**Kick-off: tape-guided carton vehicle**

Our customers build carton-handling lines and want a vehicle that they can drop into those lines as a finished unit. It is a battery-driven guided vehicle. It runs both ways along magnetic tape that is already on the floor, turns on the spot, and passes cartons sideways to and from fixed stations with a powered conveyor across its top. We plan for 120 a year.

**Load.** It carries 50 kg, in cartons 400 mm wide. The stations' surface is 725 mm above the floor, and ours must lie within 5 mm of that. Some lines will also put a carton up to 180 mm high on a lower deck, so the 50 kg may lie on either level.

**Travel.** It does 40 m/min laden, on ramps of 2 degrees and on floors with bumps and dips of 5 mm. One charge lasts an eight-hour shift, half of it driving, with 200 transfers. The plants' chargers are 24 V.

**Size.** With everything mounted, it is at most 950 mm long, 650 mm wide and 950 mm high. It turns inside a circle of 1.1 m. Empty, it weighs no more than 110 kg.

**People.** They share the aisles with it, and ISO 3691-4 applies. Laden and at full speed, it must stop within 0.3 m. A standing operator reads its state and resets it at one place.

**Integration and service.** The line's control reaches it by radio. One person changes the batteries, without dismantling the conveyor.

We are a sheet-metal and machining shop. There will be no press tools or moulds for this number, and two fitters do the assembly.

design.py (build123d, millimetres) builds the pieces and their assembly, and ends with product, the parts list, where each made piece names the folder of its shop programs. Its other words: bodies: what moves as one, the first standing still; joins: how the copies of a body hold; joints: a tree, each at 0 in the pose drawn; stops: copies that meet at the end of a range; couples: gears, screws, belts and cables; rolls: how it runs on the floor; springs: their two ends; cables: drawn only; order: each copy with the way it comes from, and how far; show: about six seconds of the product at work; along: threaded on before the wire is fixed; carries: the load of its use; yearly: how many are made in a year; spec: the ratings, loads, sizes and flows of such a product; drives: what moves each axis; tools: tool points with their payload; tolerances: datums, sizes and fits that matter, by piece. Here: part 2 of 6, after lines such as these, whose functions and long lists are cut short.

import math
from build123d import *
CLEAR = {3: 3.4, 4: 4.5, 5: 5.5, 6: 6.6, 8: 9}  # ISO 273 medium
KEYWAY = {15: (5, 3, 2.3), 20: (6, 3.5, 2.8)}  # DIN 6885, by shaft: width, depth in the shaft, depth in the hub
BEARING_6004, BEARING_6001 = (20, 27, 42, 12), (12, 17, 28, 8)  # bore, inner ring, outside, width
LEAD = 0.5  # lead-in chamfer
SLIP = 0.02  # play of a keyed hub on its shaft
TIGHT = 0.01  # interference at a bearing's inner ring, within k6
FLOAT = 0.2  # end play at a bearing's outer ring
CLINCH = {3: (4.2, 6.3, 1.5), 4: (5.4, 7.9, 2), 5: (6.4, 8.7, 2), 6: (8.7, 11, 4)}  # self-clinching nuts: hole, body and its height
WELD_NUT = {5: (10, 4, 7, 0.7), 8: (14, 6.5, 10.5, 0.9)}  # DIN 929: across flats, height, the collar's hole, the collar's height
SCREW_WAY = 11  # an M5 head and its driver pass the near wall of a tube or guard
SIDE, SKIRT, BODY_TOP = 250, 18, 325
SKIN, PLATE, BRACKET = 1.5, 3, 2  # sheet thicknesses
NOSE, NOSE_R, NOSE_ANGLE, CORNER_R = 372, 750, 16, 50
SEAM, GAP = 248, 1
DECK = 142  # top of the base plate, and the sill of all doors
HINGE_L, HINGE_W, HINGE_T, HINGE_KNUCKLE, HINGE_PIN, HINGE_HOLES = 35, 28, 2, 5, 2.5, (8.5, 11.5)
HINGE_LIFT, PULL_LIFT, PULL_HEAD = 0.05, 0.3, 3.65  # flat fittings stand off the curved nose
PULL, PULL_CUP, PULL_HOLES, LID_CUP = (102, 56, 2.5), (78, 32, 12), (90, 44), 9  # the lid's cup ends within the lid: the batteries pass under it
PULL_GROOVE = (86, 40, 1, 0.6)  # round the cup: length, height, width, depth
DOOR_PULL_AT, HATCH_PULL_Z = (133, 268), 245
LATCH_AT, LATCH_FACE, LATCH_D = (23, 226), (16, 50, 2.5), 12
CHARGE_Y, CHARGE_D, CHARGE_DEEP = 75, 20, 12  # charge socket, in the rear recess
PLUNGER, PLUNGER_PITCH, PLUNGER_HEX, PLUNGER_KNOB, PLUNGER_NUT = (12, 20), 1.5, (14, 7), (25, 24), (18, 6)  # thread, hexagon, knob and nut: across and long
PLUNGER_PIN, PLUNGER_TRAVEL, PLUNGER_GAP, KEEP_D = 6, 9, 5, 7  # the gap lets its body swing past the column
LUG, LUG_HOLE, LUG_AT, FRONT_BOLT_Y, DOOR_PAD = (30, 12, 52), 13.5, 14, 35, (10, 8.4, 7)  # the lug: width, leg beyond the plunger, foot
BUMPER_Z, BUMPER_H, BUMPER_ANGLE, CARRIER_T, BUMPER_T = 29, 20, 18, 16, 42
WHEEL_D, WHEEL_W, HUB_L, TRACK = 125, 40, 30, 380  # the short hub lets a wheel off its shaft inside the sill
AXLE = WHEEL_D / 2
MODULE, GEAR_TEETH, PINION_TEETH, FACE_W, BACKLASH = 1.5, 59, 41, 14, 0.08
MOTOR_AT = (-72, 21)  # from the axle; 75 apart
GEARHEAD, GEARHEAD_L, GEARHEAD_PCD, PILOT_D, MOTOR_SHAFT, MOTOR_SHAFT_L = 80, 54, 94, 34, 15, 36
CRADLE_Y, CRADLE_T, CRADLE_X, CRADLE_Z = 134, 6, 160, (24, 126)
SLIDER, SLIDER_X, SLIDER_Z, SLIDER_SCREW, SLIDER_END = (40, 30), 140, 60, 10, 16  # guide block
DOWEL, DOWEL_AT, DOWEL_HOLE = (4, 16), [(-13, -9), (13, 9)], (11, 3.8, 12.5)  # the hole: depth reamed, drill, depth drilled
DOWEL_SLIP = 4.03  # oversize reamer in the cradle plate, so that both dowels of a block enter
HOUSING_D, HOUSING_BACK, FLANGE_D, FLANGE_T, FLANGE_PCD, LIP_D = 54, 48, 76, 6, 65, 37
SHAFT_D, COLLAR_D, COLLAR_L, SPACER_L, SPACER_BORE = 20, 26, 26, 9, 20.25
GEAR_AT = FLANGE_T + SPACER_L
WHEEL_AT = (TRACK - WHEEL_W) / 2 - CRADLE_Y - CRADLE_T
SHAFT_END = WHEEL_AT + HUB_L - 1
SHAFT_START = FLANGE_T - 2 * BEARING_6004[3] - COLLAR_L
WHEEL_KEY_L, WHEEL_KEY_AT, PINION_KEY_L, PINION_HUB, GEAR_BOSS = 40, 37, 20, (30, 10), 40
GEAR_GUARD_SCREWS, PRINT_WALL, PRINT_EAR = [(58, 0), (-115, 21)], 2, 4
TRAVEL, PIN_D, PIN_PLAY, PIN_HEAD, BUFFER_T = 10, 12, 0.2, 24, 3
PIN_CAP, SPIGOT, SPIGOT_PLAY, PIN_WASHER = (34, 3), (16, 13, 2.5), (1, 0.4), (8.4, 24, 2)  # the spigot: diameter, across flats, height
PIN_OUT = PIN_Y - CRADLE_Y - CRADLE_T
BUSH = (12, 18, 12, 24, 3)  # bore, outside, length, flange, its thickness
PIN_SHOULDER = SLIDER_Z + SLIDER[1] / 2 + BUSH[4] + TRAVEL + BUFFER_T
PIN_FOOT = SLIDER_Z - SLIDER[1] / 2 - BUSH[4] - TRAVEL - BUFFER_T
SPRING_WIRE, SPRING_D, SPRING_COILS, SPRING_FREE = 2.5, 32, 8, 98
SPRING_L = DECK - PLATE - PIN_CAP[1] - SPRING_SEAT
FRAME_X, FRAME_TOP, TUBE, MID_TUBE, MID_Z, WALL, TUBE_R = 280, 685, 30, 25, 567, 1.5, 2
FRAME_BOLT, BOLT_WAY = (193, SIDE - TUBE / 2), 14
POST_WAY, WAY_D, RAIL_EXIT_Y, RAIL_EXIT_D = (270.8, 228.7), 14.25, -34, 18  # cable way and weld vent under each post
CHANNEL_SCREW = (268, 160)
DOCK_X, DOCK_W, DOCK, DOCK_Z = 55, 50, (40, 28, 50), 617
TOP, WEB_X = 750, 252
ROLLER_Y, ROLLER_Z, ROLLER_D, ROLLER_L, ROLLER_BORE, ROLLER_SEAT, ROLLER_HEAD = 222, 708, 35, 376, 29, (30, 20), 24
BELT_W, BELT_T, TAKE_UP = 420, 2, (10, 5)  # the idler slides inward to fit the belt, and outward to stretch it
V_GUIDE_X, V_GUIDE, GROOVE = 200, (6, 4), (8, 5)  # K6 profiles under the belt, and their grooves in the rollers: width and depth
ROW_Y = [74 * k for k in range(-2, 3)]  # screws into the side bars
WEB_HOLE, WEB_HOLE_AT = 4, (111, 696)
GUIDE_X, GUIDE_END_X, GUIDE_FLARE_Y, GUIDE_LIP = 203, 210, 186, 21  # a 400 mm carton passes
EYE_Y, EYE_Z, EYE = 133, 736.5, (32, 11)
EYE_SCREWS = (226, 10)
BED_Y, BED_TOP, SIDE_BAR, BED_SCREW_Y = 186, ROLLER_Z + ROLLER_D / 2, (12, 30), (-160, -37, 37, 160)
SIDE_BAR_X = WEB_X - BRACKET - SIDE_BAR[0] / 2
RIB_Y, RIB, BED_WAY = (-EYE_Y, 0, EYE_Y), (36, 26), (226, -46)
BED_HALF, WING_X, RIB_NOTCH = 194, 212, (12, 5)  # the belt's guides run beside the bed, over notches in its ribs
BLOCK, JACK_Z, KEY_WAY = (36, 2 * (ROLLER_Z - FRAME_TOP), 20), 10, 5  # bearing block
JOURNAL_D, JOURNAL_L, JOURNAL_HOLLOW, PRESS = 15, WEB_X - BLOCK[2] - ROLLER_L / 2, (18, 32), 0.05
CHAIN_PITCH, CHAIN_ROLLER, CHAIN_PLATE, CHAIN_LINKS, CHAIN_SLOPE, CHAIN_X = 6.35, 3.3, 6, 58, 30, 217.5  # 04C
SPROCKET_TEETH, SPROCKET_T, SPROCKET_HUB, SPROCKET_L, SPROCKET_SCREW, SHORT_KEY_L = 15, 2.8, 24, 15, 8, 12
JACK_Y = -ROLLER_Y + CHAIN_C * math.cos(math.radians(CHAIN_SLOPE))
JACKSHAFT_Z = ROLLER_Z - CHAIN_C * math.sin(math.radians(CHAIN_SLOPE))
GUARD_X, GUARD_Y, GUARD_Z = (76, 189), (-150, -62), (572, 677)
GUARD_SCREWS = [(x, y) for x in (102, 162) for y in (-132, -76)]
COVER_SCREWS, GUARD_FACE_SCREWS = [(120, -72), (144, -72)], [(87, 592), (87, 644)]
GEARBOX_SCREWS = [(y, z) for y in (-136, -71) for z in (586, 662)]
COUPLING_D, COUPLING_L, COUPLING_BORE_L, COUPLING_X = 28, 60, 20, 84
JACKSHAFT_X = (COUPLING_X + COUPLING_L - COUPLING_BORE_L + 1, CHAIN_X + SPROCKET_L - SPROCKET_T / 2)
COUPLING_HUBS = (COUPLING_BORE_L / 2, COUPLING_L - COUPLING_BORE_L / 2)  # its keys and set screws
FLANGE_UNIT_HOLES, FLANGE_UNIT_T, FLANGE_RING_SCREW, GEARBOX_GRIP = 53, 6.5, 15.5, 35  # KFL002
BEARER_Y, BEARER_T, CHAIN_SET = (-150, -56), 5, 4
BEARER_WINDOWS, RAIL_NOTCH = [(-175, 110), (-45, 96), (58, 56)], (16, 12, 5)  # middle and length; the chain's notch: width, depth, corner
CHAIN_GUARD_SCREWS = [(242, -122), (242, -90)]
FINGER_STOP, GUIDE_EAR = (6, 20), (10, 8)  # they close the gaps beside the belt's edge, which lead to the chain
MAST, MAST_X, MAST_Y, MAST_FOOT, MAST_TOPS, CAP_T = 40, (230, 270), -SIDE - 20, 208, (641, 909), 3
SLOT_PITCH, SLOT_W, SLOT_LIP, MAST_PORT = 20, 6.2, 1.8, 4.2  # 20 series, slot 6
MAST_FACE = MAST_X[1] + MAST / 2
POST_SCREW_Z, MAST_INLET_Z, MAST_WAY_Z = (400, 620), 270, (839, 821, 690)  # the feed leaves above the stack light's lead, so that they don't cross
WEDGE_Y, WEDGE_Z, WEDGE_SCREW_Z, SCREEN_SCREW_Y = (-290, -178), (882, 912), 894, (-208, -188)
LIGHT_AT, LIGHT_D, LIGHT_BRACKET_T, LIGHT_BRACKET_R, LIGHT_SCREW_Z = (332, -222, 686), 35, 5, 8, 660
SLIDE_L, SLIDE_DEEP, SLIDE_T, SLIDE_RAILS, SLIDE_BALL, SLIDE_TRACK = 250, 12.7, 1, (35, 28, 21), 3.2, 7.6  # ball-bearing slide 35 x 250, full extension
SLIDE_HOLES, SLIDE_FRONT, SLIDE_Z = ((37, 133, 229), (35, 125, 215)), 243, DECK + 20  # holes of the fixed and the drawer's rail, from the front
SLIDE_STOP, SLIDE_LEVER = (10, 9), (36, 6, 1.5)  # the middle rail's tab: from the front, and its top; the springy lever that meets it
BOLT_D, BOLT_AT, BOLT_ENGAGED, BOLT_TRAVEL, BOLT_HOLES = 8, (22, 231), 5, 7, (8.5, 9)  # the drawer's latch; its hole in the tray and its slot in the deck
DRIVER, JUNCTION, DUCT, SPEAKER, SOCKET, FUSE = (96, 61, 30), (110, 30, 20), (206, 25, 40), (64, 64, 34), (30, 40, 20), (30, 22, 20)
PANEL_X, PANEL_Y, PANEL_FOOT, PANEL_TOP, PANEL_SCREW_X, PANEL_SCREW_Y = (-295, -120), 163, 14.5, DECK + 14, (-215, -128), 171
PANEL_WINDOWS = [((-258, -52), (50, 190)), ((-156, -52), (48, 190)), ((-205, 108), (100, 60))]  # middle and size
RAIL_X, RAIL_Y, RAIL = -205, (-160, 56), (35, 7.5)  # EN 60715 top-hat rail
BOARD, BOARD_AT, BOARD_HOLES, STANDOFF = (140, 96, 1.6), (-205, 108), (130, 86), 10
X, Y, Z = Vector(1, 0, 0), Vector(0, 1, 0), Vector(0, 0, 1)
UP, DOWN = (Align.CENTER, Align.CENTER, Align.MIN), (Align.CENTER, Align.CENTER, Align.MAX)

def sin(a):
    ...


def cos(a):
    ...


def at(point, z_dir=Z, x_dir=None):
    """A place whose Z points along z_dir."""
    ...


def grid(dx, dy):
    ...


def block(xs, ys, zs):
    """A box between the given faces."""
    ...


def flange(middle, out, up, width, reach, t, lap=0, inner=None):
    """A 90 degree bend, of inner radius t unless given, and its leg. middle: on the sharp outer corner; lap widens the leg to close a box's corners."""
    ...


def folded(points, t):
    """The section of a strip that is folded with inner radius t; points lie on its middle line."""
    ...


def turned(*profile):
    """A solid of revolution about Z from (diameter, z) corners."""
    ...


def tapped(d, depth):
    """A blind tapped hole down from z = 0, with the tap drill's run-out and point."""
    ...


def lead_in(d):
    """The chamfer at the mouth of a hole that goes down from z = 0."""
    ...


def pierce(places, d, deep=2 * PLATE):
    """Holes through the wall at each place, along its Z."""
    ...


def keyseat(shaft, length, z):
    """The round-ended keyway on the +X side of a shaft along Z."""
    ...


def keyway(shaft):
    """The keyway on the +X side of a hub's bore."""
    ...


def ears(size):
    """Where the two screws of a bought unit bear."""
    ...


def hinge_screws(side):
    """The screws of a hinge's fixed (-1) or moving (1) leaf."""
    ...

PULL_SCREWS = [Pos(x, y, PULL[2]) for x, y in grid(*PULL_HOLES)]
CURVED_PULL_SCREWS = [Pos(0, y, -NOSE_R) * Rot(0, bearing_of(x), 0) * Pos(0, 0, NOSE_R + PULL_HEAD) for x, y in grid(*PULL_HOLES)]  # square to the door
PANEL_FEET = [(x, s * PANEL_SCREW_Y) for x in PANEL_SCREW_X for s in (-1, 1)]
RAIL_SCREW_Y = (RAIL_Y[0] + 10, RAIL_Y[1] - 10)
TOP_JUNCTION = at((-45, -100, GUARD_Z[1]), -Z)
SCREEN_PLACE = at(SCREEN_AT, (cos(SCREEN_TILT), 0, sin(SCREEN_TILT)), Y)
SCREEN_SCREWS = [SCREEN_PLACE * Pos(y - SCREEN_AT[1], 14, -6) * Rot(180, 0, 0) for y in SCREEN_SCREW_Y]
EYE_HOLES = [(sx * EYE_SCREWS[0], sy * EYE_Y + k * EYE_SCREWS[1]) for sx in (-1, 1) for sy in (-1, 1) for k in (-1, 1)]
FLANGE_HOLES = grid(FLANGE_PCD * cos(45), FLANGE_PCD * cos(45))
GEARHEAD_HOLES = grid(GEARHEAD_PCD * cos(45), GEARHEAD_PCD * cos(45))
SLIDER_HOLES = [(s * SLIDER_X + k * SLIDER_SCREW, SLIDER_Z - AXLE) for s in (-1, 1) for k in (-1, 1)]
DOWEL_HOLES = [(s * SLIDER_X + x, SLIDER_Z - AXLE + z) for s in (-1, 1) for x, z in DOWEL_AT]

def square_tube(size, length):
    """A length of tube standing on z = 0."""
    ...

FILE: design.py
def make_electrical_plate():
    foot, top = DECK + BRACKET / 2, PANEL_TOP - BRACKET / 2
    with BuildPart() as plate:
        with BuildSketch(Plane.YZ.offset(PANEL_X[0])):
            add(folded([(-PANEL_Y - PANEL_FOOT, foot), (-PANEL_Y, foot), (-PANEL_Y, top), (PANEL_Y, top), (PANEL_Y, foot), (PANEL_Y + PANEL_FOOT, foot)], BRACKET))
        extrude(amount=PANEL_X[1] - PANEL_X[0])
        with BuildSketch(Plane.XY.offset(PANEL_TOP)):
            for middle, size in PANEL_WINDOWS:
                with Locations(middle):
                    RectangleRounded(*size, 8)
        extrude(amount=-BRACKET, mode=Mode.SUBTRACT)
        pierce([Pos(x, y, foot) for x, y in PANEL_FEET], CLEAR[4] + 0.5)
        pierce([Pos(RAIL_X, y, top) for y in RAIL_SCREW_Y], CLINCH[4][0])
        pierce([Pos(BOARD_AT[0] + x, BOARD_AT[1] + y, top) for x, y in grid(*BOARD_HOLES)], CLINCH[3][0])  # clinch standoffs
    return plate.part


def make_control_board():
    with BuildPart() as board:
        with BuildSketch():
            Rectangle(*BOARD[:2])
            with GridLocations(*BOARD_HOLES, 2, 2):
                Circle(3.2 / 2, mode=Mode.SUBTRACT)
        extrude(amount=BOARD[2])
    return board.part


# ================================================================ drive unit
def make_cradle_plate():
    """Origin on the axle, in the outer face."""
    low, high = CRADLE_Z[0] - AXLE, CRADLE_Z[1] - AXLE
    ends = SLIDER_Z - AXLE
    with BuildPart() as plate:
        with BuildSketch():
            Polygon((-CRADLE_X, ends - 15), (-40, low), (40, low), (CRADLE_X, ends - 15), (CRADLE_X, ends + 15), (20, high - 24), (-25, high), (-118, high), (-CRADLE_X, ends + 15), align=None)
            Circle(HOUSING_D / 2, mode=Mode.SUBTRACT)
            with Locations(MOTOR_AT):
                Circle(PILOT_D / 2, mode=Mode.SUBTRACT)
        extrude(amount=-CRADLE_T)
        pierce([Pos(x, y) for x, y in FLANGE_HOLES], 5)
        pierce([Pos(*MOTOR_AT) * Pos(x, y) for x, y in GEARHEAD_HOLES], 6)
        pierce([Pos(x, y) for x, y in SLIDER_HOLES], CLEAR[6])
        pierce([Pos(x, y) for x, y in DOWEL_HOLES], DOWEL_SLIP)
        pierce([Pos(x, y) for x, y in GEAR_GUARD_SCREWS], 4)
        add(lead_in(HOUSING_D), mode=Mode.SUBTRACT)
    return plate.part


def make_guide_block():
    """Origin on the guide pin's axis; its +Y end is screwed to the cradle plate, and two dowels hold its bore upright within 0.1 degrees."""
    reamed, drill, drilled = DOWEL_HOLE
    with BuildPart() as slider:
        with Locations((0, (PIN_OUT - SLIDER_END) / 2)):
            Box(SLIDER[0], PIN_OUT + SLIDER_END, SLIDER[1])
        pierce([Pos()], BUSH[1], SLIDER[1])
        with Locations(*[at((0, 0, s * SLIDER[1] / 2), s * Z) for s in (-1, 1)]):
            add(lead_in(BUSH[1]), mode=Mode.SUBTRACT)
        with Locations(*[at((k * SLIDER_SCREW, PIN_OUT, 0), Y) for k in (-1, 1)]):
            add(tapped(6, 16), mode=Mode.SUBTRACT)
        with Locations(*[at((x, PIN_OUT, z), Y) for x, z in DOWEL_AT]):
            add(turned((0, 0), (DOWEL[0], 0), (DOWEL[0], -reamed), (drill, -reamed), (drill, -drilled), (0, -drilled - 0.3 * drill)), mode=Mode.SUBTRACT)
    return slider.part


def make_bearing_housing():
    seat, floor = BEARING_6004[2], SHAFT_START - FLOAT
    body = HOUSING_D - SLIP
    with BuildPart() as housing:
        add(turned((LIP_D, -HOUSING_BACK), (body - 2 * LEAD, -HOUSING_BACK), (body, LEAD - HOUSING_BACK), (body, 0), (FLANGE_D, 0), (FLANGE_D, FLANGE_T),
                   (seat + 2 * LEAD, FLANGE_T), (seat, FLANGE_T - LEAD), (seat, floor), (LIP_D, floor)))
        pierce([Pos(x, y, FLANGE_T / 2) for x, y in FLANGE_HOLES], CLEAR[5], FLANGE_T / 2)
    return housing.part


def make_bearing_cap():
    with BuildPart() as cap:
        with BuildSketch():
            Circle(FLANGE_D / 2)
            Circle(LIP_D / 2, mode=Mode.SUBTRACT)
            with Locations(*FLANGE_HOLES):
                Circle(CLEAR[5] / 2, mode=Mode.SUBTRACT)
        extrude(amount=BRACKET)
    return cap.part


COLLAR_AT = SHAFT_START + BEARING_6004[3]
SHAFT_THREAD = 18


def make_wheel_shaft():
    hub, seat = SHAFT_D - SLIP, SHAFT_D + TIGHT
    with BuildPart() as shaft:
        add(turned((0, SHAFT_START), (seat - 2 * LEAD, SHAFT_START), (seat, SHAFT_START + LEAD), (seat, COLLAR_AT), (COLLAR_D, COLLAR_AT), (COLLAR_D, COLLAR_AT + COLLAR_L),
                   (seat, COLLAR_AT + COLLAR_L), (seat, FLANGE_T), (hub, FLANGE_T), (hub, SHAFT_END - LEAD), (hub - 2 * LEAD, SHAFT_END), (0, SHAFT_END)))
        add(keyseat(SHAFT_D, WHEEL_KEY_L, WHEEL_KEY_AT), mode=Mode.SUBTRACT)
        with Locations((0, 0, SHAFT_END)):
            add(tapped(6, SHAFT_THREAD), mode=Mode.SUBTRACT)
    return shaft.part


def ring(bore, outside, length):
    with BuildPart() as part:
        Cylinder(outside / 2, length, align=UP)
        Cylinder(bore / 2, length, align=UP, mode=Mode.SUBTRACT)
    return part.part


def make_gear_spacer():
    return ring(SPACER_BORE, COLLAR_D, SPACER_L)


def make_end_washer():
    """Clamps a wheel on its shaft, and ends a guide pin."""
    return ring(CLEAR[6], 28, PLATE)


def gear_outline(teeth):
    """Involute teeth of 20 degrees, one on +X."""
    pitch = MODULE * teeth / 2
    base, tip, root = pitch * cos(20), pitch + MODULE, pitch - 1.25 * MODULE

    def involute(r):
        a = math.acos(min(base / r, 1))
        return math.tan(a) - a

    def flank(r, k, side):
        a = 2 * math.pi * k / teeth + side * ((math.pi * MODULE / 2 - BACKLASH) / (2 * pitch) + involute(pitch) - involute(r))
        return r * math.cos(a), r * math.sin(a)

    with BuildSketch() as outline:
        with BuildLine():
            for k in range(teeth):
                ThreePointArc(flank(root, k, -1), flank(pitch, k, -1), flank(tip, k, -1))
                Line(flank(tip, k, -1), flank(tip, k, 1))
                ThreePointArc(flank(tip, k, 1), flank(pitch, k, 1), flank(root, k, 1))
                Line(flank(root, k, 1), flank(root, k + 1, -1))
        make_face()
    return outline.sketch


GEAR_L = WHEEL_AT - GEAR_AT


def make_wheel_gear():
    with BuildPart() as gear:
        extrude(gear_outline(GEAR_TEETH), amount=FACE_W)
        Cylinder(GEAR_BOSS / 2, GEAR_L, align=UP)
        add(turned((0, 0), (SHAFT_D + 2 * LEAD, 0), (SHAFT_D, LEAD), (SHAFT_D, GEAR_L - LEAD), (SHAFT_D + 2 * LEAD, GEAR_L), (0, GEAR_L)), mode=Mode.SUBTRACT)
        add(keyway(SHAFT_D), mode=Mode.SUBTRACT)
    return gear.part


def make_pinion():
    back = -PINION_HUB[1]
    with BuildPart() as pinion:
        extrude(gear_outline(PINION_TEETH), amount=FACE_W)
        Cylinder(PINION_HUB[0] / 2, PINION_HUB[1], align=DOWN)
        add(turned((0, back), (MOTOR_SHAFT + 2 * LEAD, back), (MOTOR_SHAFT, back + LEAD), (MOTOR_SHAFT, FACE_W), (0, FACE_W)), mode=Mode.SUBTRACT)
        add(keyway(MOTOR_SHAFT), mode=Mode.SUBTRACT)
        pierce([at((0, PINION_HUB[0] / 2, back / 2), Y)], 5, PINION_HUB[0] / 2)
    return pinion.part


def round_the_gears(clear):
    """The outline that keeps clear of both gears' tips."""
    big, small = [MODULE * (teeth + 2) / 2 + clear for teeth in (GEAR_TEETH, PINION_TEETH)]
    toward, spread = math.degrees(math.atan2(*MOTOR_AT[::-1])), math.degrees(math.acos((big - small) / math.hypot(*MOTOR_AT)))

    def on(centre, r, angle):
        return centre[0] + r * cos(toward + angle), centre[1] + r * sin(toward + angle)

    with BuildSketch() as outline:
        with BuildLine():
            ThreePointArc(*[on((0, 0), big, a) for a in (spread, 180, -spread)])
            ThreePointArc(*[on(MOTOR_AT, small, a) for a in (-spread, 0, spread)])
            for a in (spread, -spread):
                Line(on((0, 0), big, a), on(MOTOR_AT, small, a))
        make_face()
    return outline.sketch


def make_gear_guard():
    """Keeps fingers and dirt from the gears, which run in adhesive open-gear grease; the wheel closes its open side."""
    with BuildPart() as guard:
        extrude(round_the_gears(2 + PRINT_WALL), amount=WHEEL_AT + 1 + PRINT_WALL)
        with BuildSketch():
            with Locations(*GEAR_GUARD_SCREWS):
                RectangleRounded(20, 14, 4)
                Circle(CLEAR[4] / 2, mode=Mode.SUBTRACT)
        extrude(amount=PRINT_EAR)
        extrude(round_the_gears(2), amount=WHEEL_AT + 1, mode=Mode.SUBTRACT)
        pierce([Pos(*MOTOR_AT) * Pos(x, y) for x, y in GEARHEAD_HOLES], 10, PRINT_WALL)  # clears the tips of the motor's screws
        with Locations((0, 0, WHEEL_AT - 1)):
            Cylinder(AXLE + 2, WHEEL_W, align=UP, mode=Mode.SUBTRACT)
    return guard.part


PIN_L, PIN_THREADS = DECK - PLATE - PIN_FOOT, (16, 16)


def make_guide_pin():
    """Its cap keeps the spring captive, so that the drive unit is hung without load."""
    stem, shoulder, under, (spigot, flats, high) = PIN_D - PIN_PLAY, PIN_SHOULDER - PIN_FOOT, PIN_L - PIN_CAP[1], SPIGOT
    with BuildPart() as pin:
        add(turned((0, 0), (stem - 2 * LEAD, 0), (stem, LEAD), (stem, shoulder), (PIN_HEAD - 2 * LEAD, shoulder), (PIN_HEAD, shoulder + LEAD), (PIN_HEAD, under), (PIN_CAP[0], under),
                   (PIN_CAP[0], PIN_L), (spigot, PIN_L), (spigot, PIN_L + high - LEAD), (spigot - 2 * LEAD, PIN_L + high), (0, PIN_L + high)))
        for s in (-1, 1):
            add(block((-spigot, spigot), (s * flats / 2, s * spigot), (PIN_L, PIN_L + high)), mode=Mode.SUBTRACT)
        with Locations(at((0, 0, 0), -Z)):
            add(tapped(6, PIN_THREADS[0]), mode=Mode.SUBTRACT)
        with Locations((0, 0, PIN_L + high)):
            add(tapped(8, PIN_THREADS[1]), mode=Mode.SUBTRACT)
    return pin.part


def make_buffer_washer():
    return ring(PIN_D - 0.4, PIN_HEAD, BUFFER_T)


def make_suspension_spring():
    return ring(SPRING_D - 2 * SPRING_WIRE, SPRING_D, SPRING_L)


# ================================================================ upper frame
POST_L = FRAME_TOP - BODY_TOP - 2 * TUBE


def screw_ways(seats, tube):
    """For screws that clamp one wall of a tube: seats lie on that wall's inside, and their Z points to the other."""
    pierce(seats, CLEAR[5], 2 * WALL)
    pierce([seat * Pos(0, 0, tube - 2 * WALL) for seat in seats], SCREW_WAY, 2 * WALL)


def make_post():
    return square_tube(TUBE, POST_L)


def make_mast_post():
    with BuildPart() as post:
        add(square_tube(TUBE, POST_L))
        screw_ways([at((MAST_X[1] - SLOT_PITCH / 2 - FRAME_X + TUBE / 2, WALL - TUBE / 2, z - BODY_TOP - TUBE), Y) for z in POST_SCREW_Z], TUBE)
    return post.part


def mitred_rail(half):
    """A rail along X, mitred at both ends; its long face looks to -Y."""
    with BuildPart() as rail:
        with Locations(at((-half, 0, 0), X)):
            add(square_tube(TUBE, 2 * half))
        for s in (-1, 1):
            split(bisect_by=Plane((s * (half - TUBE / 2), 0, 0), z_dir=(-s, -1, 0)))
    return rail.part


def make_top_rail():
    return mitred_rail(FRAME_X)


def make_chain_rail():
    """The top rail under the drive roller."""
    wide, deep, r = RAIL_NOTCH
    with BuildPart() as rail:
        add(mitred_rail(FRAME_X))
        with BuildSketch(Plane.XY.offset(TUBE / 2)):
            with Locations((CHAIN_X, TUBE / 2)):
                RectangleRounded(wide, 2 * deep, r)
        extrude(amount=-deep, mode=Mode.SUBTRACT)
    return rail.part


def make_bottom_rail():
    with BuildPart() as rail:
        add(mitred_rail(FRAME_X))
        pierce([Pos(s * FRAME_BOLT[0], 0, -TUBE / 2) for s in (-1, 1)], CLEAR[8])
        pierce([Pos(s * FRAME_BOLT[0], 0, TUBE / 2) for s in (-1, 1)], BOLT_WAY)  # the bolt's head passes
    return rail.part


def make_mast_rail():
    with BuildPart() as rail:
        add(make_bottom_rail())
        screw_ways([at((MAST_X[0] - SLOT_PITCH / 2, WALL - TUBE / 2, 0), Y)], TUBE)
    return rail.part


def make_bottom_end_rail():
    with BuildPart() as rail:
        add(mitred_rail(SIDE))
        pierce([Pos(s * POST_WAY[1], FRAME_X - TUBE / 2 - POST_WAY[0]) for s in (-1, 1)], WAY_D, TUBE)
    return rail.part


def make_top_end_rail():
    with BuildPart() as rail:
        add(mitred_rail(SIDE))
        pierce([Pos(s * POST_WAY[1], FRAME_X - TUBE / 2 - POST_WAY[0], -TUBE / 2) for s in (-1, 1)], WAY_D)
        screw_ways([at((s * CHANNEL_SCREW[1], FRAME_X - TUBE / 2 - CHANNEL_SCREW[0], TUBE / 2 - WALL), -Z) for s in (-1, 1)], TUBE)
        pierce([at((RAIL_EXIT_Y, TUBE / 2, 0), Y)], RAIL_EXIT_D)  # cables leave here
    return rail.part


MID_L = 2 * (FRAME_X - TUBE)


def make_middle_rail():
    with BuildPart() as rail:
        add(square_tube(MID_TUBE, MID_L))
        screw_ways([at((WALL - MID_TUBE / 2, 0, MID_L / 2 + MAST_X[0] - SLOT_PITCH / 2), X)], MID_TUBE)  # for the mast; on the other side a weld vent
    return rail.part


def make_finger_stop():
    with BuildPart() as stop:
        Box(FINGER_STOP[0], FINGER_STOP[0], FINGER_STOP[1], align=UP)
    return stop.part


def make_dock_plate():
    low, high = MID_Z + MID_TUBE / 2 - DOCK_Z, FRAME_TOP - TUBE - DOCK_Z
    with BuildPart() as plate:
        with BuildSketch():
            with Locations((0, (low + high) / 2)):
                Rectangle(DOCK_W, high - low)
            with Locations((0, 14)):
                SlotOverall(32, 12, mode=Mode.SUBTRACT)
            RectangleRounded(16, 26, 3, mode=Mode.SUBTRACT)
            with Locations((-14, -18), (14, -18)):
                Circle(CLEAR[4] / 2, mode=Mode.SUBTRACT)
        extrude(amount=BRACKET)
    return plate.part


def make_drive_bearer():
    """Spans the frame under the belt."""
    span, top = FRAME_X - TUBE, GUARD_Z[1] + BEARER_T
    with BuildPart() as bearer:
        add(block((-span, span), BEARER_Y, (GUARD_Z[1], top)))
        with BuildSketch(Plane.XY.offset(top)):
            with Locations((CHAIN_X, BEARER_Y[0])):
                RectangleRounded(22, 56, 4)  # the chain passes
            for x, long in BEARER_WINDOWS:
                with Locations((x, sum(BEARER_Y) / 2)):
                    RectangleRounded(long, 54, 10)
        extrude(amount=-BEARER_T, mode=Mode.SUBTRACT)
        pierce([Pos(x, y, top) for x, y in GUARD_SCREWS], 5)
        pierce([Pos(x, y, top) for x, y in CHAIN_GUARD_SCREWS], 4)
        pierce([TOP_JUNCTION * ear for ear in ears(JUNCTION)], 3, 3 * PLATE)
    return bearer.part


# ================================================================ conveyor
def make_side_channel():
    t, middle, high = BRACKET, (FRAME_TOP + TOP) / 2, TOP - FRAME_TOP
    with BuildPart() as channel:
        add(block((WEB_X, WEB_X + t), (2 * t - SIDE, SIDE - 2 * t), (FRAME_TOP + 2 * t, TOP - 2 * t)))
        for s in (-1, 1):
            add(flange((WEB_X, 0, middle + s * high / 2), s * Z, X, 2 * SIDE - 4 * t, FRAME_X - WEB_X, t, lap=t - 0.3))
            add(flange((WEB_X, s * SIDE, middle), s * Y, X, high - 4 * t, FRAME_X - WEB_X, t, lap=t - 0.3))
        pierce([at((WEB_X, y, ROLLER_Z), X) for y in ROW_Y], CLEAR[5])
        pierce([at((WEB_X, s * WEB_HOLE_AT[0], WEB_HOLE_AT[1]), X) for s in (-1, 1)], WEB_HOLE)
        with BuildSketch(Plane.YZ.offset(WEB_X)):  # a take-up slot at each end, so that it serves on either side
            with Locations(*[(s * (ROLLER_Y + (TAKE_UP[1] - TAKE_UP[0]) / 2), ROLLER_Z) for s in (-1, 1)]):
                SlotCenterToCenter(sum(TAKE_UP), CLEAR[5])
        extrude(amount=t, mode=Mode.SUBTRACT)
        pierce([Pos(CHANNEL_SCREW[0], s * CHANNEL_SCREW[1], FRAME_TOP) for s in (-1, 1)], WELD_NUT[5][2])
    return channel.part


def guide_housing(idler):
    """idler: the end, 1 or -1, at which a hexagon key passes to the jack screw."""
    t, inset = BRACKET, 2 * BRACKET
    flare = Vector(GUIDE_END_X - GUIDE_X, SIDE - GUIDE_FLARE_Y, 0)
    along = flare.normalized()
    kink = Vector(GUIDE_X + inset, GUIDE_FLARE_Y - inset * (1 - along.Y) / along.X, 0)
    tip = kink + along * ((SIDE - inset - kink.Y) / along.Y)
    with BuildPart() as guide:
        with BuildSketch(Plane.XY.offset(TOP - t)):
            half = [(kink.X, kink.Y), (tip.X, tip.Y), (WEB_X - 0.5, tip.Y), (WEB_X - 0.5, BED_Y + 3), (WEB_X - inset - 2, BED_Y + 3), (WEB_X - inset - 2, BED_Y), (WEB_X - inset, BED_Y)]
            Polygon(*[(x, -y) for x, y in half], *half[::-1], align=None)
        extrude(amount=t)
        add(flange((GUIDE_X, 0, TOP), -X, -Z, 2 * kink.Y, GUIDE_LIP, t))
        add(flange((WEB_X, 0, TOP), X, -Z, 2 * BED_Y, TOP - ROLLER_Z + 10, t))
        for s in (-1, 1):
            out = Vector(-along.Y, s * along.X, 0)
            middle = Vector((kink.X + tip.X) / 2, s * (kink.Y + tip.Y) / 2, TOP) + out * inset
            add(flange(middle, out, -Z, (tip - kink).length - 1, GUIDE_LIP, t))
            onward = Vector(along.X, s * along.Y, 0)
            end = middle + onward * ((tip - kink).length - 1) / 2 - GUIDE_LIP * Z
            with BuildSketch(Plane(end, x_dir=onward, z_dir=onward.cross(Z))):
                Polygon((0, 0), (-GUIDE_EAR[0], 0), (0, -GUIDE_EAR[1]), align=None)
            extrude(amount=t, dir=-out)
            add(flange(((tip.X + WEB_X - 0.5) / 2, s * SIDE, TOP), s * Y, -Z, WEB_X - 0.5 - tip.X, TOP - FRAME_TOP - 0.5, t))
        with BuildSketch(Plane.YZ.offset(GUIDE_X)):
            with Locations((-EYE_Y, EYE_Z), (EYE_Y, EYE_Z)):
                Rectangle(*EYE)
        extrude(amount=t, mode=Mode.SUBTRACT)
        with BuildSketch(Plane.YZ.offset(WEB_X)):  # open slots: it lifts off once the screws are slackened
            with Locations(*[(y, ROLLER_Z - 10) for y in ROW_Y]):
                SlotCenterToCenter(20, CLEAR[5], rotation=90)
        extrude(amount=-t, mode=Mode.SUBTRACT)
        pierce([at((WEB_X - SIDE_BAR[0] / 2, idler * SIDE, ROLLER_Z + idler * JACK_Z), Y)], KEY_WAY, 2 * t)
    return guide.part


def make_guide_housing():
    return guide_housing(1)


def make_front_guide_housing():
    return guide_housing(-1)


def make_slider_bed():
    with BuildPart() as bed:
        add(block((-BED_HALF, BED_HALF), (2 * SKIN - BED_Y, BED_Y - 2 * SKIN), (BED_TOP - SKIN, BED_TOP)))
        for s in (-1, 1):
            add(flange((0, s * BED_Y, BED_TOP), s * Y, -Z, 2 * BED_HALF, 15, SKIN))
    return bed.part


def make_bed_wing():
    """It ties the ribs' ends to a side bar."""
    with BuildPart() as wing:
        add(block((WING_X, WEB_X - BRACKET - 0.5), (2 * SKIN - BED_Y, BED_Y - 2 * SKIN), (-SKIN / 2, SKIN / 2)))
        pierce([Pos(SIDE_BAR_X, y) for y in BED_SCREW_Y], CLEAR[4])
        pierce([Pos(x, y) for x, y in EYE_HOLES if x > 0], CLEAR[3])
        pierce([Pos(*BED_WAY)], RAIL_EXIT_D)
    return wing.part


def bed_channel():
    half, top = (RIB[0] - SKIN) / 2, -SKIN / 2
    with BuildPart() as channel:
        with BuildSketch(Plane.YZ):
            add(folded([(-half, -RIB[1]), (-half, top), (half, top), (half, -RIB[1])], SKIN))
        extrude(amount=SIDE_BAR_X - SIDE_BAR[0] / 2 - 1, both=True)
        pierce([Pos(x, y) for x, y in grid(2 * EYE_SCREWS[0], 2 * EYE_SCREWS[1])], CLEAR[3])
    return channel.part


def make_bed_rib():
    with BuildPart() as rib:
        add(bed_channel())
        with Locations((-V_GUIDE_X, 0), (V_GUIDE_X, 0)):
            Box(RIB_NOTCH[0], RIB[0], RIB_NOTCH[1], align=DOWN, mode=Mode.SUBTRACT)
    return rib.part


SIDE_BAR_Y, SIDE_BAR_Z = (BLOCK[0] / 2 - ROLLER_Y, BED_Y), BED_TOP - SKIN - SIDE_BAR[1] / 2

def make_side_bar():
    """The drive roller's block butts on its -Y end, which keeps the chain's centres."""
    with BuildPart() as bar:
        add(block((-SIDE_BAR[0] / 2, SIDE_BAR[0] / 2), SIDE_BAR_Y, (-SIDE_BAR[1] / 2, SIDE_BAR[1] / 2)))
        pierce([at((0, y, ROLLER_Z - SIDE_BAR_Z), X) for y in ROW_Y], 5, SIDE_BAR[0])
        with Locations(*[(0, y, SIDE_BAR[1] / 2) for y in BED_SCREW_Y]):
            add(tapped(4, 9), mode=Mode.SUBTRACT)
    return bar.part


def make_roller_tube():
    end, (seat, deep) = ROLLER_L / 2, ROLLER_SEAT
    half = [(ROLLER_D, end), (seat + 2 * LEAD, end), (seat, end - LEAD), (seat, end - deep), (ROLLER_BORE, end - deep)]
    return turned(*half, *[(d, -z) for d, z in half[::-1]])


GROOVE_AT = V_GUIDE_X - ROLLER_L / 2


def make_roller_journal():
    """Its head carries the belt's edge, and leads the belt by a groove. Origin in the tube's end face."""
    plug, bore, wide, back = ROLLER_SEAT[0] + PRESS, BEARING_6001[0] + TIGHT, BEARING_6001[3], -ROLLER_SEAT[1]
    seat, end, (hollow, deep) = JOURNAL_D - SLIP, JOURNAL_L + wide - LEAD, JOURNAL_HOLLOW
    near, far, root = GROOVE_AT - GROOVE[0] / 2, GROOVE_AT + GROOVE[0] / 2, ROLLER_D - 2 * GROOVE[1]
    return turned((0, back + deep + 0.3 * hollow), (hollow, back + deep), (hollow, back), (plug - 2 * LEAD, back), (plug, back + LEAD), (plug, 0),
                  (ROLLER_D, 0), (ROLLER_D, near), (root, near), (root, far), (ROLLER_D, far), (ROLLER_D, ROLLER_HEAD - LEAD), (ROLLER_D - 2 * LEAD, ROLLER_HEAD),
                  (seat, ROLLER_HEAD), (seat, JOURNAL_L), (bore, JOURNAL_L), (bore, end - LEAD), (bore - 2 * LEAD, end), (0, end))


SPROCKET_KEY_X = CHAIN_X + 6


def make_drive_journal():
    with BuildPart() as journal:
        add(make_roller_journal())
        add(keyseat(JOURNAL_D, SHORT_KEY_L, SPROCKET_KEY_X - ROLLER_L / 2), mode=Mode.SUBTRACT)
    return journal.part


BLOCK_RELIEF, JACK_THREAD = (22, 1), 12


def make_bearing_block():
    """Origin on the roller's axis, in the face that lies on the channel."""
    seat, floor = BEARING_6001[2], BLOCK[2] - BEARING_6001[3] - FLOAT
    with BuildPart() as part:
        Box(*BLOCK, align=UP)
        add(turned((0, BLOCK[2]), (seat + 2 * LEAD, BLOCK[2]), (seat, BLOCK[2] - LEAD), (seat, floor), (BLOCK_RELIEF[0], floor), (BLOCK_RELIEF[0], floor - BLOCK_RELIEF[1]), (0, floor - BLOCK_RELIEF[1])), mode=Mode.SUBTRACT)
        pierce([Pos()], 5, BLOCK[2])
        pierce([at((-BLOCK[0] / 2, JACK_Z, SIDE_BAR[0] / 2), X)], CLEAR[5], BLOCK[0] - JACK_THREAD)
        pierce([at((0, JACK_Z, SIDE_BAR[0] / 2), X)], 5, BLOCK[0])  # jack screw
    return part.part


def make_drive_guard():
    """Carries the gearbox and the jackshaft's bearing, and covers the coupling."""
    t, (x0, x1), (front, back), (z0, z1) = PLATE, GUARD_X, GUARD_Y, GUARD_Z
    with BuildPart() as guard:
        add(block((x0 + 2 * t, x1 - 2 * t), (front, front + t), (z0 + 2 * t, z1 - 2 * t)))
        for s in (-1, 1):
            add(flange((GUARD_X[s > 0], front, (z0 + z1) / 2), s * X, Y, z1 - z0 - 4 * t, back - front, t, lap=t - 0.4))
            add(flange(((x0 + x1) / 2, front, GUARD_Z[s > 0]), s * Z, Y, x1 - x0 - 4 * t, back - front, t, lap=t - 0.4))
        pierce([at((x, JACK_Y, JACKSHAFT_Z), X) for x in GUARD_X], 20)
        pierce([at((x0, y, z), X) for y, z in GEARBOX_SCREWS], CLINCH[5][0])
        pierce([at((x1, JACK_Y + s * FLANGE_UNIT_HOLES / 2, JACKSHAFT_Z), X) for s in (-1, 1)], CLINCH[6][0])
        pierce([Pos(x, y, z0) for x, y in GUARD_SCREWS], SCREW_WAY)  # the driver reaches the screws above
        pierce([Pos(x, y, z0) for x, y in COVER_SCREWS] + [at((x, front, z), Y) for x, z in GUARD_FACE_SCREWS], 3)
        with BuildSketch(Plane.XY.offset(z1)):  # slots, to tension the chain
            with Locations(*GUARD_SCREWS):
                SlotCenterToCenter(CHAIN_SET, CLEAR[5], rotation=90)
        extrude(amount=-t, mode=Mode.SUBTRACT)
    return guard.part


def make_guard_cover():
    """Closes the drive guard's back."""
    back, foot = GUARD_Y[1] + 1.5 * SKIN, GUARD_Z[0] - SKIN / 2
    with BuildPart() as cover:
        with BuildSketch(Plane.YZ.offset(GUARD_X[0] + GAP)):
            add(folded([(back - 20, foot), (back, foot), (back, GUARD_Z[1] - GAP)], SKIN))
        extrude(amount=GUARD_X[1] - GUARD_X[0] - GAP)
        pierce([Pos(x, y, foot) for x, y in COVER_SCREWS], CLEAR[3])
    return cover.part


JACKSHAFT_L = JACKSHAFT_X[1] - JACKSHAFT_X[0]
JACKSHAFT_KEYS = (COUPLING_X + COUPLING_HUBS[1] - JACKSHAFT_X[0], SPROCKET_KEY_X - JACKSHAFT_X[0])


def make_jackshaft():
    d = JOURNAL_D - SLIP
    with BuildPart() as shaft:
        add(turned((0, 0), (d - 2 * LEAD, 0), (d, LEAD), (d, JACKSHAFT_L - LEAD), (d - 2 * LEAD, JACKSHAFT_L), (0, JACKSHAFT_L)))
        for z in JACKSHAFT_KEYS:
            add(keyseat(JOURNAL_D, SHORT_KEY_L, z), mode=Mode.SUBTRACT)
    return shaft.part


def make_chain_guard():
    """A cup round the lower sprocket and the chain's open runs, with a skirt round the jackshaft's bearing."""
    inner, wall, reach, skirt = 24, PRINT_WALL, 100, 37
    centre = Pos(JACK_Y, JACKSHAFT_Z) * Rot(0, 0, -CHAIN_SLOPE) * Pos(-reach / 2, 0)
    near, far = CHAIN_X - 8, JACKSHAFT_X[1] + 2
    with BuildPart() as guard:
        with BuildSketch(Plane.YZ.offset(near)):
            with Locations(centre):
                SlotCenterToCenter(reach, 2 * (inner + wall))
            with Locations((JACK_Y, (JACKSHAFT_Z + GUARD_Z[1]) / 2)):
                Rectangle(2 * (inner + wall), GUARD_Z[1] - JACKSHAFT_Z)
        extrude(amount=far + wall - near)
        add(block((GUARD_X[1] + GAP, near + wall), (JACK_Y - skirt - wall, JACK_Y + skirt + wall), (JACKSHAFT_Z - inner - wall, GUARD_Z[1])))
        add(block((GUARD_X[1], near), (JACK_Y - skirt, JACK_Y + skirt), (JACKSHAFT_Z - inner, GUARD_Z[1])), mode=Mode.SUBTRACT)
        with BuildSketch(Plane.YZ.offset(near + wall)):
            with Locations(centre):
                SlotCenterToCenter(reach, 2 * inner)
            with Locations((JACK_Y, GUARD_Z[1])):
                Rectangle(2 * inner, 2 * (GUARD_Z[1] - JACKSHAFT_Z))
        extrude(amount=far - near - wall, mode=Mode.SUBTRACT)
        with BuildSketch(Plane.YZ.offset(near)):  # it slides up over the jackshaft
            with Locations((JACK_Y, GUARD_Z[1])):
                SlotCenterToCenter(2 * (GUARD_Z[1] - JACKSHAFT_Z), JOURNAL_D + CHAIN_SET + 1, rotation=90)
        extrude(amount=wall, mode=Mode.SUBTRACT)
        add(block((0, FRAME_X), (TUBE + 1 - SIDE, 0), (0, GUARD_Z[1])), mode=Mode.INTERSECT)
        add(block((near, near + wall), (TUBE + 1 - SIDE, JACK_Y - inner - wall), (GUARD_Z[1], FRAME_TOP + 1)))  # closes the gap under the belt
        add(block((far, FRAME_X - TUBE - 1), (TUBE + 1 - SIDE, JACK_Y + inner + wall), (GUARD_Z[1] - PRINT_EAR, GUARD_Z[1])))
        pierce([Pos(x, y, GUARD_Z[1]) for x, y in CHAIN_GUARD_SCREWS], CLEAR[4])
    return guard.part


# ================================================================ mast
def mast_section():
    """Outline and voids of the 40 x 40 profile, as lists of corners."""
    face, lip = MAST / 2, MAST / 2 - SLOT_LIP
    slot = [(-SLOT_W / 2, face), (-SLOT_W / 2, lip), (-5.5, lip), (-5.5, 16.4), (-3, 13.9), (3, 13.9), (5.5, 16.4), (5.5, lip), (SLOT_W / 2, lip), (SLOT_W / 2, face)]
    side = [(1 - face, face), *[(s * SLOT_PITCH / 2 + u, v) for s in (-1, 1) for u, v in slot], (face - 1, face)]
    arm = [(-2.8, lip), (2.8, lip), (2.8, 15.8), (6, 12.6), (6, 6), (12.6, 6), (15.8, 2.8)]
    port = [(MAST_PORT / 2 * cos(a), MAST_PORT / 2 * sin(a)) for a in range(0, 360, 30)]

    def round_the_axis(points):
        return [p for k in range(4) for p in [[(u, v), (v, -u), (-u, -v), (-v, u)][k] for u, v in points]]

    return round_the_axis(side), [round_the_axis(arm), *[[(x + u, y + v) for u, v in port] for x, y in grid(SLOT_PITCH, SLOT_PITCH)]]


def mast_profile(top):
    outline, voids = mast_section()
    with BuildPart() as profile:
        with BuildSketch():
            Polygon(*outline[::-1], align=None)
            for void in voids:
                Polygon(*void, align=None, mode=Mode.SUBTRACT)
        extrude(amount=top - MAST_FOOT)
    return profile.part


def make_lower_mast():
    return mast_profile(MAST_TOPS[0])


MAST_WAY_D = 6.6
MAST_WAYS = [at((0, MAST / 2, MAST_INLET_Z - MAST_FOOT), Y)] + [at((MAST / 2, 0, z - MAST_FOOT), X) for z in MAST_WAY_Z]


def make_upper_mast():
    with BuildPart() as mast:
        add(mast_profile(MAST_TOPS[1]))
        pierce(MAST_WAYS, MAST_WAY_D, 4)  # cables
    return mast.part


def make_screen_wedge():
    with BuildPart() as wedge:
        add(block((MAST_FACE, MAST_FACE + 30), WEDGE_Y, WEDGE_Z))
        split(bisect_by=Plane(SCREEN_PLACE), keep=Keep.BOTTOM)
        seats = [at((MAST_FACE + 5, MAST_Y + s * SLOT_PITCH / 2, WEDGE_SCREW_Z), X) for s in (-1, 1)]
        pierce(seats, CLEAR[5])
        pierce(SCREEN_SCREWS, CLEAR[4], 8)
        with Locations(*seats, *SCREEN_SCREWS):
            Cylinder(5.5, 20, align=UP, mode=Mode.SUBTRACT)
    return wedge.part


def make_light_bracket():
    t, (x, y, top), leg = LIGHT_BRACKET_T, LIGHT_AT, (MAST_Y - MAST / 2 + 1, MAST_Y + MAST / 2 - 1)
    bend = MAST_FACE + t + LIGHT_BRACKET_R
    with BuildPart() as bracket:
        with BuildSketch(Plane.XY.offset(top - t)):
            Polygon((bend, leg[0]), (MAST_FACE + 22, leg[0]), (x + 16, y - 18), (x + 16, y + 16), (x - 16, y + 16), (bend + 3, leg[1]), (bend, leg[1]), align=None)
            with Locations((x, y)):
                Circle(CLEAR[6] / 2, mode=Mode.SUBTRACT)
        extrude(amount=t)
        add(flange((MAST_FACE, sum(leg) / 2, top), -X, -Z, leg[1] - leg[0], 38, t, inner=LIGHT_BRACKET_R))
        pierce([at((MAST_FACE, MAST_Y + s * SLOT_PITCH / 2, LIGHT_SCREW_Z), X) for s in (-1, 1)], CLEAR[5])
    return bracket.part


# ================================================================ bought parts
def with_socket(body, across, top, deep):
    with BuildPart() as screw:
        add(body)
        with BuildSketch(Plane.XY.offset(top)):
            RegularPolygon(across / 2, 6, major_radius=False)
        extrude(amount=-deep, mode=Mode.SUBTRACT)
    return screw.part


def shank(d, length):
    return [(0, -length), (0.8 * d, -length), (d, 0.1 * d - length)]


def make_cap_screw(d, length):
    """ISO 4762"""
    head, key = {3: (5.5, 2.5), 4: (7, 3), 5: (8.5, 4), 6: (10, 5), 8: (13, 6)}[d]
    return with_socket(turned(*shank(d, length), (d, 0), (head, 0), (head, 0.9 * d), (head - 0.2 * d, d), (0, d)), key, d, 0.55 * d)


def make_button_screw(d, length):
    """ISO 7380"""
    head, key = {3: (5.7, 2), 4: (7.6, 2.5), 5: (9.5, 3), 6: (10.5, 4), 8: (14, 5)}[d]
    return with_socket(turned(*shank(d, length), (d, 0), (head, 0), (head, 0.08 * d), (0.85 * head, 0.3 * d), (0.5 * head, 0.55 * d), (0, 0.55 * d)), key, 0.55 * d, 0.35 * d)


SINK = turned((0, 1), (6.72, 1), (6.72, 0), (3, -1.86), (0, -1.86))  # head of ISO 10642 M3


def make_sunk_screw(length):
    """ISO 10642 M3"""
    return with_socket(turned(*shank(3, length), (3, -1.86), (6.72, 0), (0, 0)), 2, 0, 1.1)


def make_set_screw(d, length):
    """ISO 4026"""
    return with_socket(turned(*shank(d, length), (d, 0), (0, 0)), d / 2, 0, d / 2)


def make_nut(d, across, high):
    with BuildPart() as nut:
        with BuildSketch():
            RegularPolygon(across / 2, 6, major_radius=False)
            Circle(d / 2, mode=Mode.SUBTRACT)
        extrude(amount=high)
    return nut.part


def make_weld_nut(d):
    """DIN 929; its collar centres it in the sheet."""
    across, high, hole, collar = WELD_NUT[d]
    with BuildPart() as nut:
        add(make_nut(d, across, high))
        add(turned((d, 0), (hole - 0.1, 0), (hole - 0.1, -collar), (d, -collar)))
    return nut.part


def make_dowel():
    """ISO 2338"""
    d, long = DOWEL
    return turned((0, 0), (0.8 * d, 0), (d, 0.1 * d), (d, long - 0.1 * d), (0.8 * d, long), (0, long))


def make_slide_screw():
    return with_socket(turned(*shank(4, 6), (4, 0), (8, 0), (8, 1), (7, 1.5), (0, 1.5)), 2, 1.5, 1.4)


def make_lock_nut(d):
    """ISO 10511"""
    across, high, over = {3: (5.5, 2.4, 4), 4: (7, 3.2, 5)}[d]
    with BuildPart() as nut:
        add(make_nut(d, across, high))
        add(turned((d, high), (0.95 * across, high), (0.8 * across, over), (d, over)))
    return nut.part


def make_clinch_nut(d):
    hole, body, high = CLINCH[d]
    return turned((d, -0.9), (hole, -0.9), (hole, 0), (body, 0), (body, high), (d, high))


def make_stud():
    return turned((0, 0), (4, 0), (4, 11.5), (3.1, 12), (0, 12))


def make_slot_nut():
    """It bears under the lips at z = 0; the groove runs along X."""
    with BuildPart() as nut:
        with BuildSketch(Plane.YZ):
            Polygon((-2.9, 1), (-2.9, 0), (-5, 0), (-5, -1.8), (-2.9, -3.9), (2.9, -3.9), (5, -1.8), (5, 0), (2.9, 0), (2.9, 1), align=None)
        extrude(amount=5, both=True)
        pierce([Pos()], 5)
    return nut.part


def make_key(shaft, length):
    """DIN 6885 A, lying in its shaft."""
    width, deep, _ = KEYWAY[shaft]
    with BuildPart() as key:
        with BuildSketch(Plane.YZ.offset(shaft / 2 - deep)):
            SlotOverall(length, width, rotation=90)
        extrude(amount=width)
    return key.part


def make_inner_ring(size):
    bore, outside, _, wide = size
    return turned((bore + 2 * LEAD, 0), (outside, 0), (outside, wide), (bore + 2 * LEAD, wide), (bore, wide - LEAD), (bore, LEAD))


def make_outer_ring(size):
    """With its balls and seals, which lie back from the faces."""
    _, inner, outside, wide = size
    land = outside - 0.35 * (outside - inner)
    return turned((inner + 0.1, 0.3), (land, 0.3), (land, 0), (outside - 2 * LEAD, 0), (outside, LEAD), (outside, wide - LEAD), (outside - 2 * LEAD, wide), (land, wide), (land, wide - 0.3), (inner + 0.1, wide - 0.3))


def make_bush():
    bore, outside, length, rim, thick = BUSH
    return turned((bore, thick), (rim, thick), (rim, 0), (outside, 0), (outside, thick - length), (bore, thick - length))


def make_grommet(hole, wall):
    """It is pushed in from one side, cone first."""
    bore, rim = {18: (14, 23), 25: (19, 31)}[hole]
    return turned((bore, 2), (rim, 2), (rim, 0), (hole, 0), (hole, -wall), (hole + 2, -wall), (hole, -wall - 2), (bore, -wall - 2))


SLEEVE_D, MAST_SLEEVE_L = 7, 3.3  # rubber, squeezed into holes of 6.6


def make_lead_bush():
    return turned((4.2, -1), (10, -1), (10, 0), (SLEEVE_D, 0), (SLEEVE_D, CARRIER_T + 1), (4.2, CARRIER_T + 1))


def hinge_leaf(side, knuckles, pinned=False):
    r = HINGE_KNUCKLE / 2
    with BuildPart() as leaf:
        with BuildSketch():
            RectangleRounded(HINGE_W, HINGE_L, 3)
            with Locations((-side * (HINGE_W / 2 - r - 0.2), 0)):
                Rectangle(HINGE_W, HINGE_L, mode=Mode.SUBTRACT)
        extrude(amount=HINGE_T)
        for y, length in knuckles:
            with Locations(at((0, y, r), Y)):
                Cylinder(r, length)
            add(block((0, side * (r + 1)), (y - length / 2, y + length / 2), (0, HINGE_T)))
        with Locations(at((0, 0, r), Y)):
            Cylinder(HINGE_PIN / 2 + 0.05 * (not pinned), HINGE_L, mode=Mode.ADD if pinned else Mode.SUBTRACT)  # the pin
        pierce(hinge_screws(side), 3.2)
        with Locations(*hinge_screws(side)):
            add(SINK, mode=Mode.SUBTRACT)
    return leaf.part


def make_fixed_leaf(pinned=True):
    return hinge_leaf(-1, [(-12.5, 10), (12.5, 10)], pinned)


def make_loose_pin():
    """Origin under its knob, which has a neck for a fingernail."""
    d, knob = HINGE_PIN, HINGE_KNUCKLE - 0.6
    return turned((0, -HINGE_L), (d - 1, -HINGE_L), (d, 1 - HINGE_L), (d, 0), (knob, 0), (knob, 0.8), (d, 1.4), (d, 2.6), (knob, 3.2), (knob, 4.2), (d, 5), (0, 5))


def make_moving_leaf():
    return hinge_leaf(1, [(0, 14.8)])


def make_pull(deep=PULL_CUP[2], curved=False):
    """A recessed pull; the one on the curved door has a gasket that follows it."""
    screws = CURVED_PULL_SCREWS if curved else PULL_SCREWS
    with BuildPart() as pull:
        with BuildSketch():
            RectangleRounded(*PULL[:2], 4)
        extrude(amount=PULL[2])
        chamfer(pull.edges().group_by(Axis.Z)[-1], 0.8)
        with BuildSketch(Plane.XY.offset(PULL[2])):
            RectangleRounded(*PULL_GROOVE[:2], 5)
            RectangleRounded(*[side - 2 * PULL_GROOVE[2] for side in PULL_GROOVE[:2]], 5 - PULL_GROOVE[2], mode=Mode.SUBTRACT)
        extrude(amount=-PULL_GROOVE[3], mode=Mode.SUBTRACT)
        if curved:
            with BuildSketch():
                RectangleRounded(*PULL[:2], 4)
            extrude(amount=-PLATE)
            with Locations(at((0, 0, -NOSE_R - PULL_LIFT), Y)):
                Cylinder(NOSE_R, 2 * PULL[1], mode=Mode.SUBTRACT)
        with BuildSketch():
            RectangleRounded(*PULL_CUP[:2], 3)
        extrude(amount=-deep)
        with BuildSketch(Plane.XY.offset(PULL[2])):
            RectangleRounded(PULL_CUP[0] - 4, PULL_CUP[1] - 4, 2)
        extrude(amount=-deep - 1, mode=Mode.SUBTRACT)
        add(block((2 - PULL_CUP[0] / 2, PULL_CUP[0] / 2 - 2), (PULL_CUP[1] / 2 - 8, PULL_CUP[1] / 2), (0.5, PULL[2])))  # finger lip
        pierce(screws, 3.2)
        with Locations(*screws):
            add(SINK, mode=Mode.SUBTRACT)
    return pull.part


BOLT_AXIS = (-BOLT_AT[0], BOLT_AT[1] - SIDE)  # x and z in the hatch's pull
TRIGGER, BOLT_TOP, BOLT_THREAD = (68, 2.5, 6.5), -3.5, 6  # width, lower and upper face; they are measured up from the pull's middle
BOLT_L = HATCH_PULL_Z + BOLT_TOP - DECK + BOLT_ENGAGED


def make_drawer_handle():
    """A recessed pull with a boss behind its cup, in which a spring pushes the bolt down."""
    (x, z), half = BOLT_AXIS, PULL_CUP[1] / 2
    with BuildPart() as handle:
        add(make_pull())
        add(block((x - 7, x + 7), (-half, half), (z - 6, -PULL_CUP[2])))
        with Locations(at((x, half - 2, z), -Y)):
            Cylinder(BOLT_D / 2 + 0.1, 2 * half, align=UP, mode=Mode.SUBTRACT)
        add(block((x - 3.2, x + 3.2), (TRIGGER[1] - 0.2, half - 2), (z, 2 - PULL_CUP[2])), mode=Mode.SUBTRACT)
    return handle.part


def make_drawer_trigger():
    """The fingers that pull the drawer lift it."""
    (x, z), (wide, low, high) = BOLT_AXIS, TRIGGER
    with BuildPart() as trigger:
        add(block((-wide / 2, wide / 2), (low, high), (2 - PULL_CUP[2], 0)))
        add(block((x - 3, x + 3), (low, high), (z, 0)))
        with Locations(at((x, BOLT_TOP, z), Y)):
            Cylinder(BOLT_D / 2, high - BOLT_TOP, align=UP)
            Cylinder(2, BOLT_THREAD + 1, align=UP, mode=Mode.SUBTRACT)
    return trigger.part


def make_drawer_bolt():
    """Origin at its tip, whose ramp rides over the sill as the drawer shuts."""
    with BuildPart() as bolt:
        add(turned((0, 0), (BOLT_D, 0), (BOLT_D, BOLT_L), (4, BOLT_L), (4, BOLT_L + BOLT_THREAD), (0, BOLT_L + BOLT_THREAD)))
        split(bisect_by=Plane((0, BOLT_D / 4, 0), z_dir=(0, 1, 1)))
    return bolt.part


def slide_rail(k, web, lip, curl, back, front):
    """A channel along -X, with its web at z = web; its edges curl in over the balls."""
    high, low, t = SLIDE_RAILS[k], min(web, lip), SLIDE_T
    with BuildPart() as rail:
        with BuildSketch(Plane.YZ.offset(back)):
            with Locations((0, low)):
                Rectangle(high, abs(lip - web), align=(Align.CENTER, Align.MIN))
            with Locations((0, low + math.copysign(t, lip - web))):
                Rectangle(high - 2 * t - 2 * curl, abs(lip - web), align=(Align.CENTER, Align.MIN), mode=Mode.SUBTRACT)
            with Locations((0, (web + lip) / 2)):
                Rectangle(high - 2 * t, abs(lip - web) - 2 * t, mode=Mode.SUBTRACT)
        extrude(amount=front - back)
        fillet(rail.edges().filter_by(Axis.X).group_by(Axis.Z)[0 if web < lip else -1], t)
    return rail.part


def ball_rows(k, along):
    """The two rows between rail k and the next, at a part of the slide's length."""
    return [at((-along * SLIDE_L, s * (SLIDE_RAILS[k] + SLIDE_RAILS[k + 1] - 2 * SLIDE_T) / 4, SLIDE_TRACK), X) for s in (-1, 1)]


def make_fixed_rail():
    with BuildPart() as rail:
        add(slide_rail(0, 0, SLIDE_DEEP - 1.8, 1.5, -SLIDE_L, 0))
        pierce(ball_rows(0, 0.5), SLIDE_BALL + 0.1, SLIDE_L)
        add(block((-SLIDE_L, SLIDE_T - SLIDE_L), (-6, 6), (0, SLIDE_DEEP - 3)))  # the stop at the back
        pierce([Pos(-x, 0) for x in SLIDE_HOLES[0]], CLEAR[4])
    return rail.part


def make_middle_slide_rail():
    with BuildPart() as rail:
        add(slide_rail(1, 3.4, SLIDE_DEEP - 1.4, 1.5, 3 - SLIDE_L, -1))
        pierce([Pos(-x, 0) for x in SLIDE_HOLES[0]], 10)  # the fixed rail's screws pass
        add(block((-SLIDE_STOP[0], SLIDE_T - SLIDE_STOP[0]), (-4, 4), (4, SLIDE_STOP[1])))
        with Locations(*ball_rows(0, 0.74), *ball_rows(1, 0.26)):
            Cylinder(SLIDE_BALL / 2, 0.44 * SLIDE_L)
    return rail.part


def make_drawer_rail():
    with BuildPart() as rail:
        add(slide_rail(2, SLIDE_DEEP, 5.2, 0, 3 - SLIDE_L, 0))
        pierce(ball_rows(1, 0.5), SLIDE_BALL + 0.1, SLIDE_L)
        pierce([Pos(-x, 0, SLIDE_DEEP) for x in SLIDE_HOLES[1]], CLEAR[4])
    return rail.part


def make_slide_lever():
    """It bends over the middle rail's tab as the drawer is first pushed in, and then stops it on its way out."""
    (long, wide, t), tip, web = SLIDE_LEVER, -SLIDE_STOP[0] - SLIDE_L / 2, SLIDE_DEEP - SLIDE_T
    upper = [(tip - long, web), (tip - long + 8, web), (tip, SLIDE_STOP[1])]
    with BuildPart() as lever:
        with BuildSketch(Plane.XZ):
            Polygon(*[(x, z - t) for x, z in upper], *upper[::-1], align=None)
        extrude(amount=wide / 2, both=True)
    return lever.part


def make_plunger_body():
    """Origin under its hexagon."""
    (d, long), (across, high) = PLUNGER, PLUNGER_HEX
    with BuildPart() as body:
        Cylinder(d / 2, long, align=DOWN)
        chamfer(body.edges().group_by(Axis.Z)[0], 0.6 * PLUNGER_PITCH)
        with BuildSketch():
            RegularPolygon(across / 2, 6, major_radius=False)
        extrude(amount=high)
        pierce([Pos()], PLUNGER_PIN + 0.06, long)
    return body.part


def make_plunger_pin():
    """A spring in the body pushes it out; drawn back and turned, it stays back."""
    tip, low, (knob, high) = -PLUNGER[1] - PLUNGER_TRAVEL, PLUNGER_HEX[1] + 0.3, PLUNGER_KNOB
    return turned((0, tip), (PLUNGER_PIN - 2 * LEAD, tip), (PLUNGER_PIN, tip + LEAD), (PLUNGER_PIN, low), (0.6 * knob, low), (0.6 * knob, low + 0.4 * high),
                  (knob, low + 0.6 * high), (knob, low + 0.8 * high), (0.6 * knob, low + high), (0, low + high))


def make_door_pad():
    root, tip, high = DOOR_PAD
    return turned((0, 0), (root, 0), (tip, -high), (0, -high))


def make_charge_socket():
    """Its three contacts are sunk, so that none can be touched."""
    with BuildPart() as socket:
        add(turned((0, -CHARGE_DEEP), (CHARGE_D, -CHARGE_DEEP), (CHARGE_D, 0), (24, 0), (24, 2), (CHARGE_D, 2), (CHARGE_D, 8), (17, 8), (17, 1), (14, 1), (14, 7), (0, 7)))
        with Locations((0, 0, 7)):
            with PolarLocations(4, 3, 90):
                Cylinder(1.25, 9, align=DOWN, mode=Mode.SUBTRACT)
    return socket.part


LATCH_DEEP = 10


def make_latch_body():
    with BuildPart() as body:
        with BuildSketch():
            RectangleRounded(*LATCH_FACE[:2], 2)
        extrude(amount=LATCH_FACE[2])
        Cylinder(LATCH_D / 2, LATCH_DEEP, align=DOWN)
        pierce([Pos()], 6.1, LATCH_DEEP)
    return body.part


def make_latch_lever():
    with BuildPart() as lever:
        with BuildSketch(Plane.XY.offset(LATCH_FACE[2] + 0.1)):
            SlotOverall(38, 7, rotation=90)
        extrude(amount=2.5)
        add(turned((0, LATCH_FACE[2] + 1), (6, LATCH_FACE[2] + 1), (6, -LATCH_DEEP - 0.1), (0, -LATCH_DEEP - 0.1)))
        add(block((-2, 2), (-2, 2), (-LATCH_DEEP - 3, -LATCH_DEEP)))
    return lever.part


def make_latch_cam():
    """Cranked, so that it reaches behind the other door."""
    with BuildPart() as cam:
        with BuildSketch(Plane.XZ):
            add(folded([(7, -LATCH_DEEP - 1.1), (-16, -LATCH_DEEP - 1.1), (-16, -3.7), (-36, -3.7)], 2))
        extrude(amount=6, both=True)
        Box(4, 4, 4 * LATCH_DEEP, mode=Mode.SUBTRACT)
    return cam.part
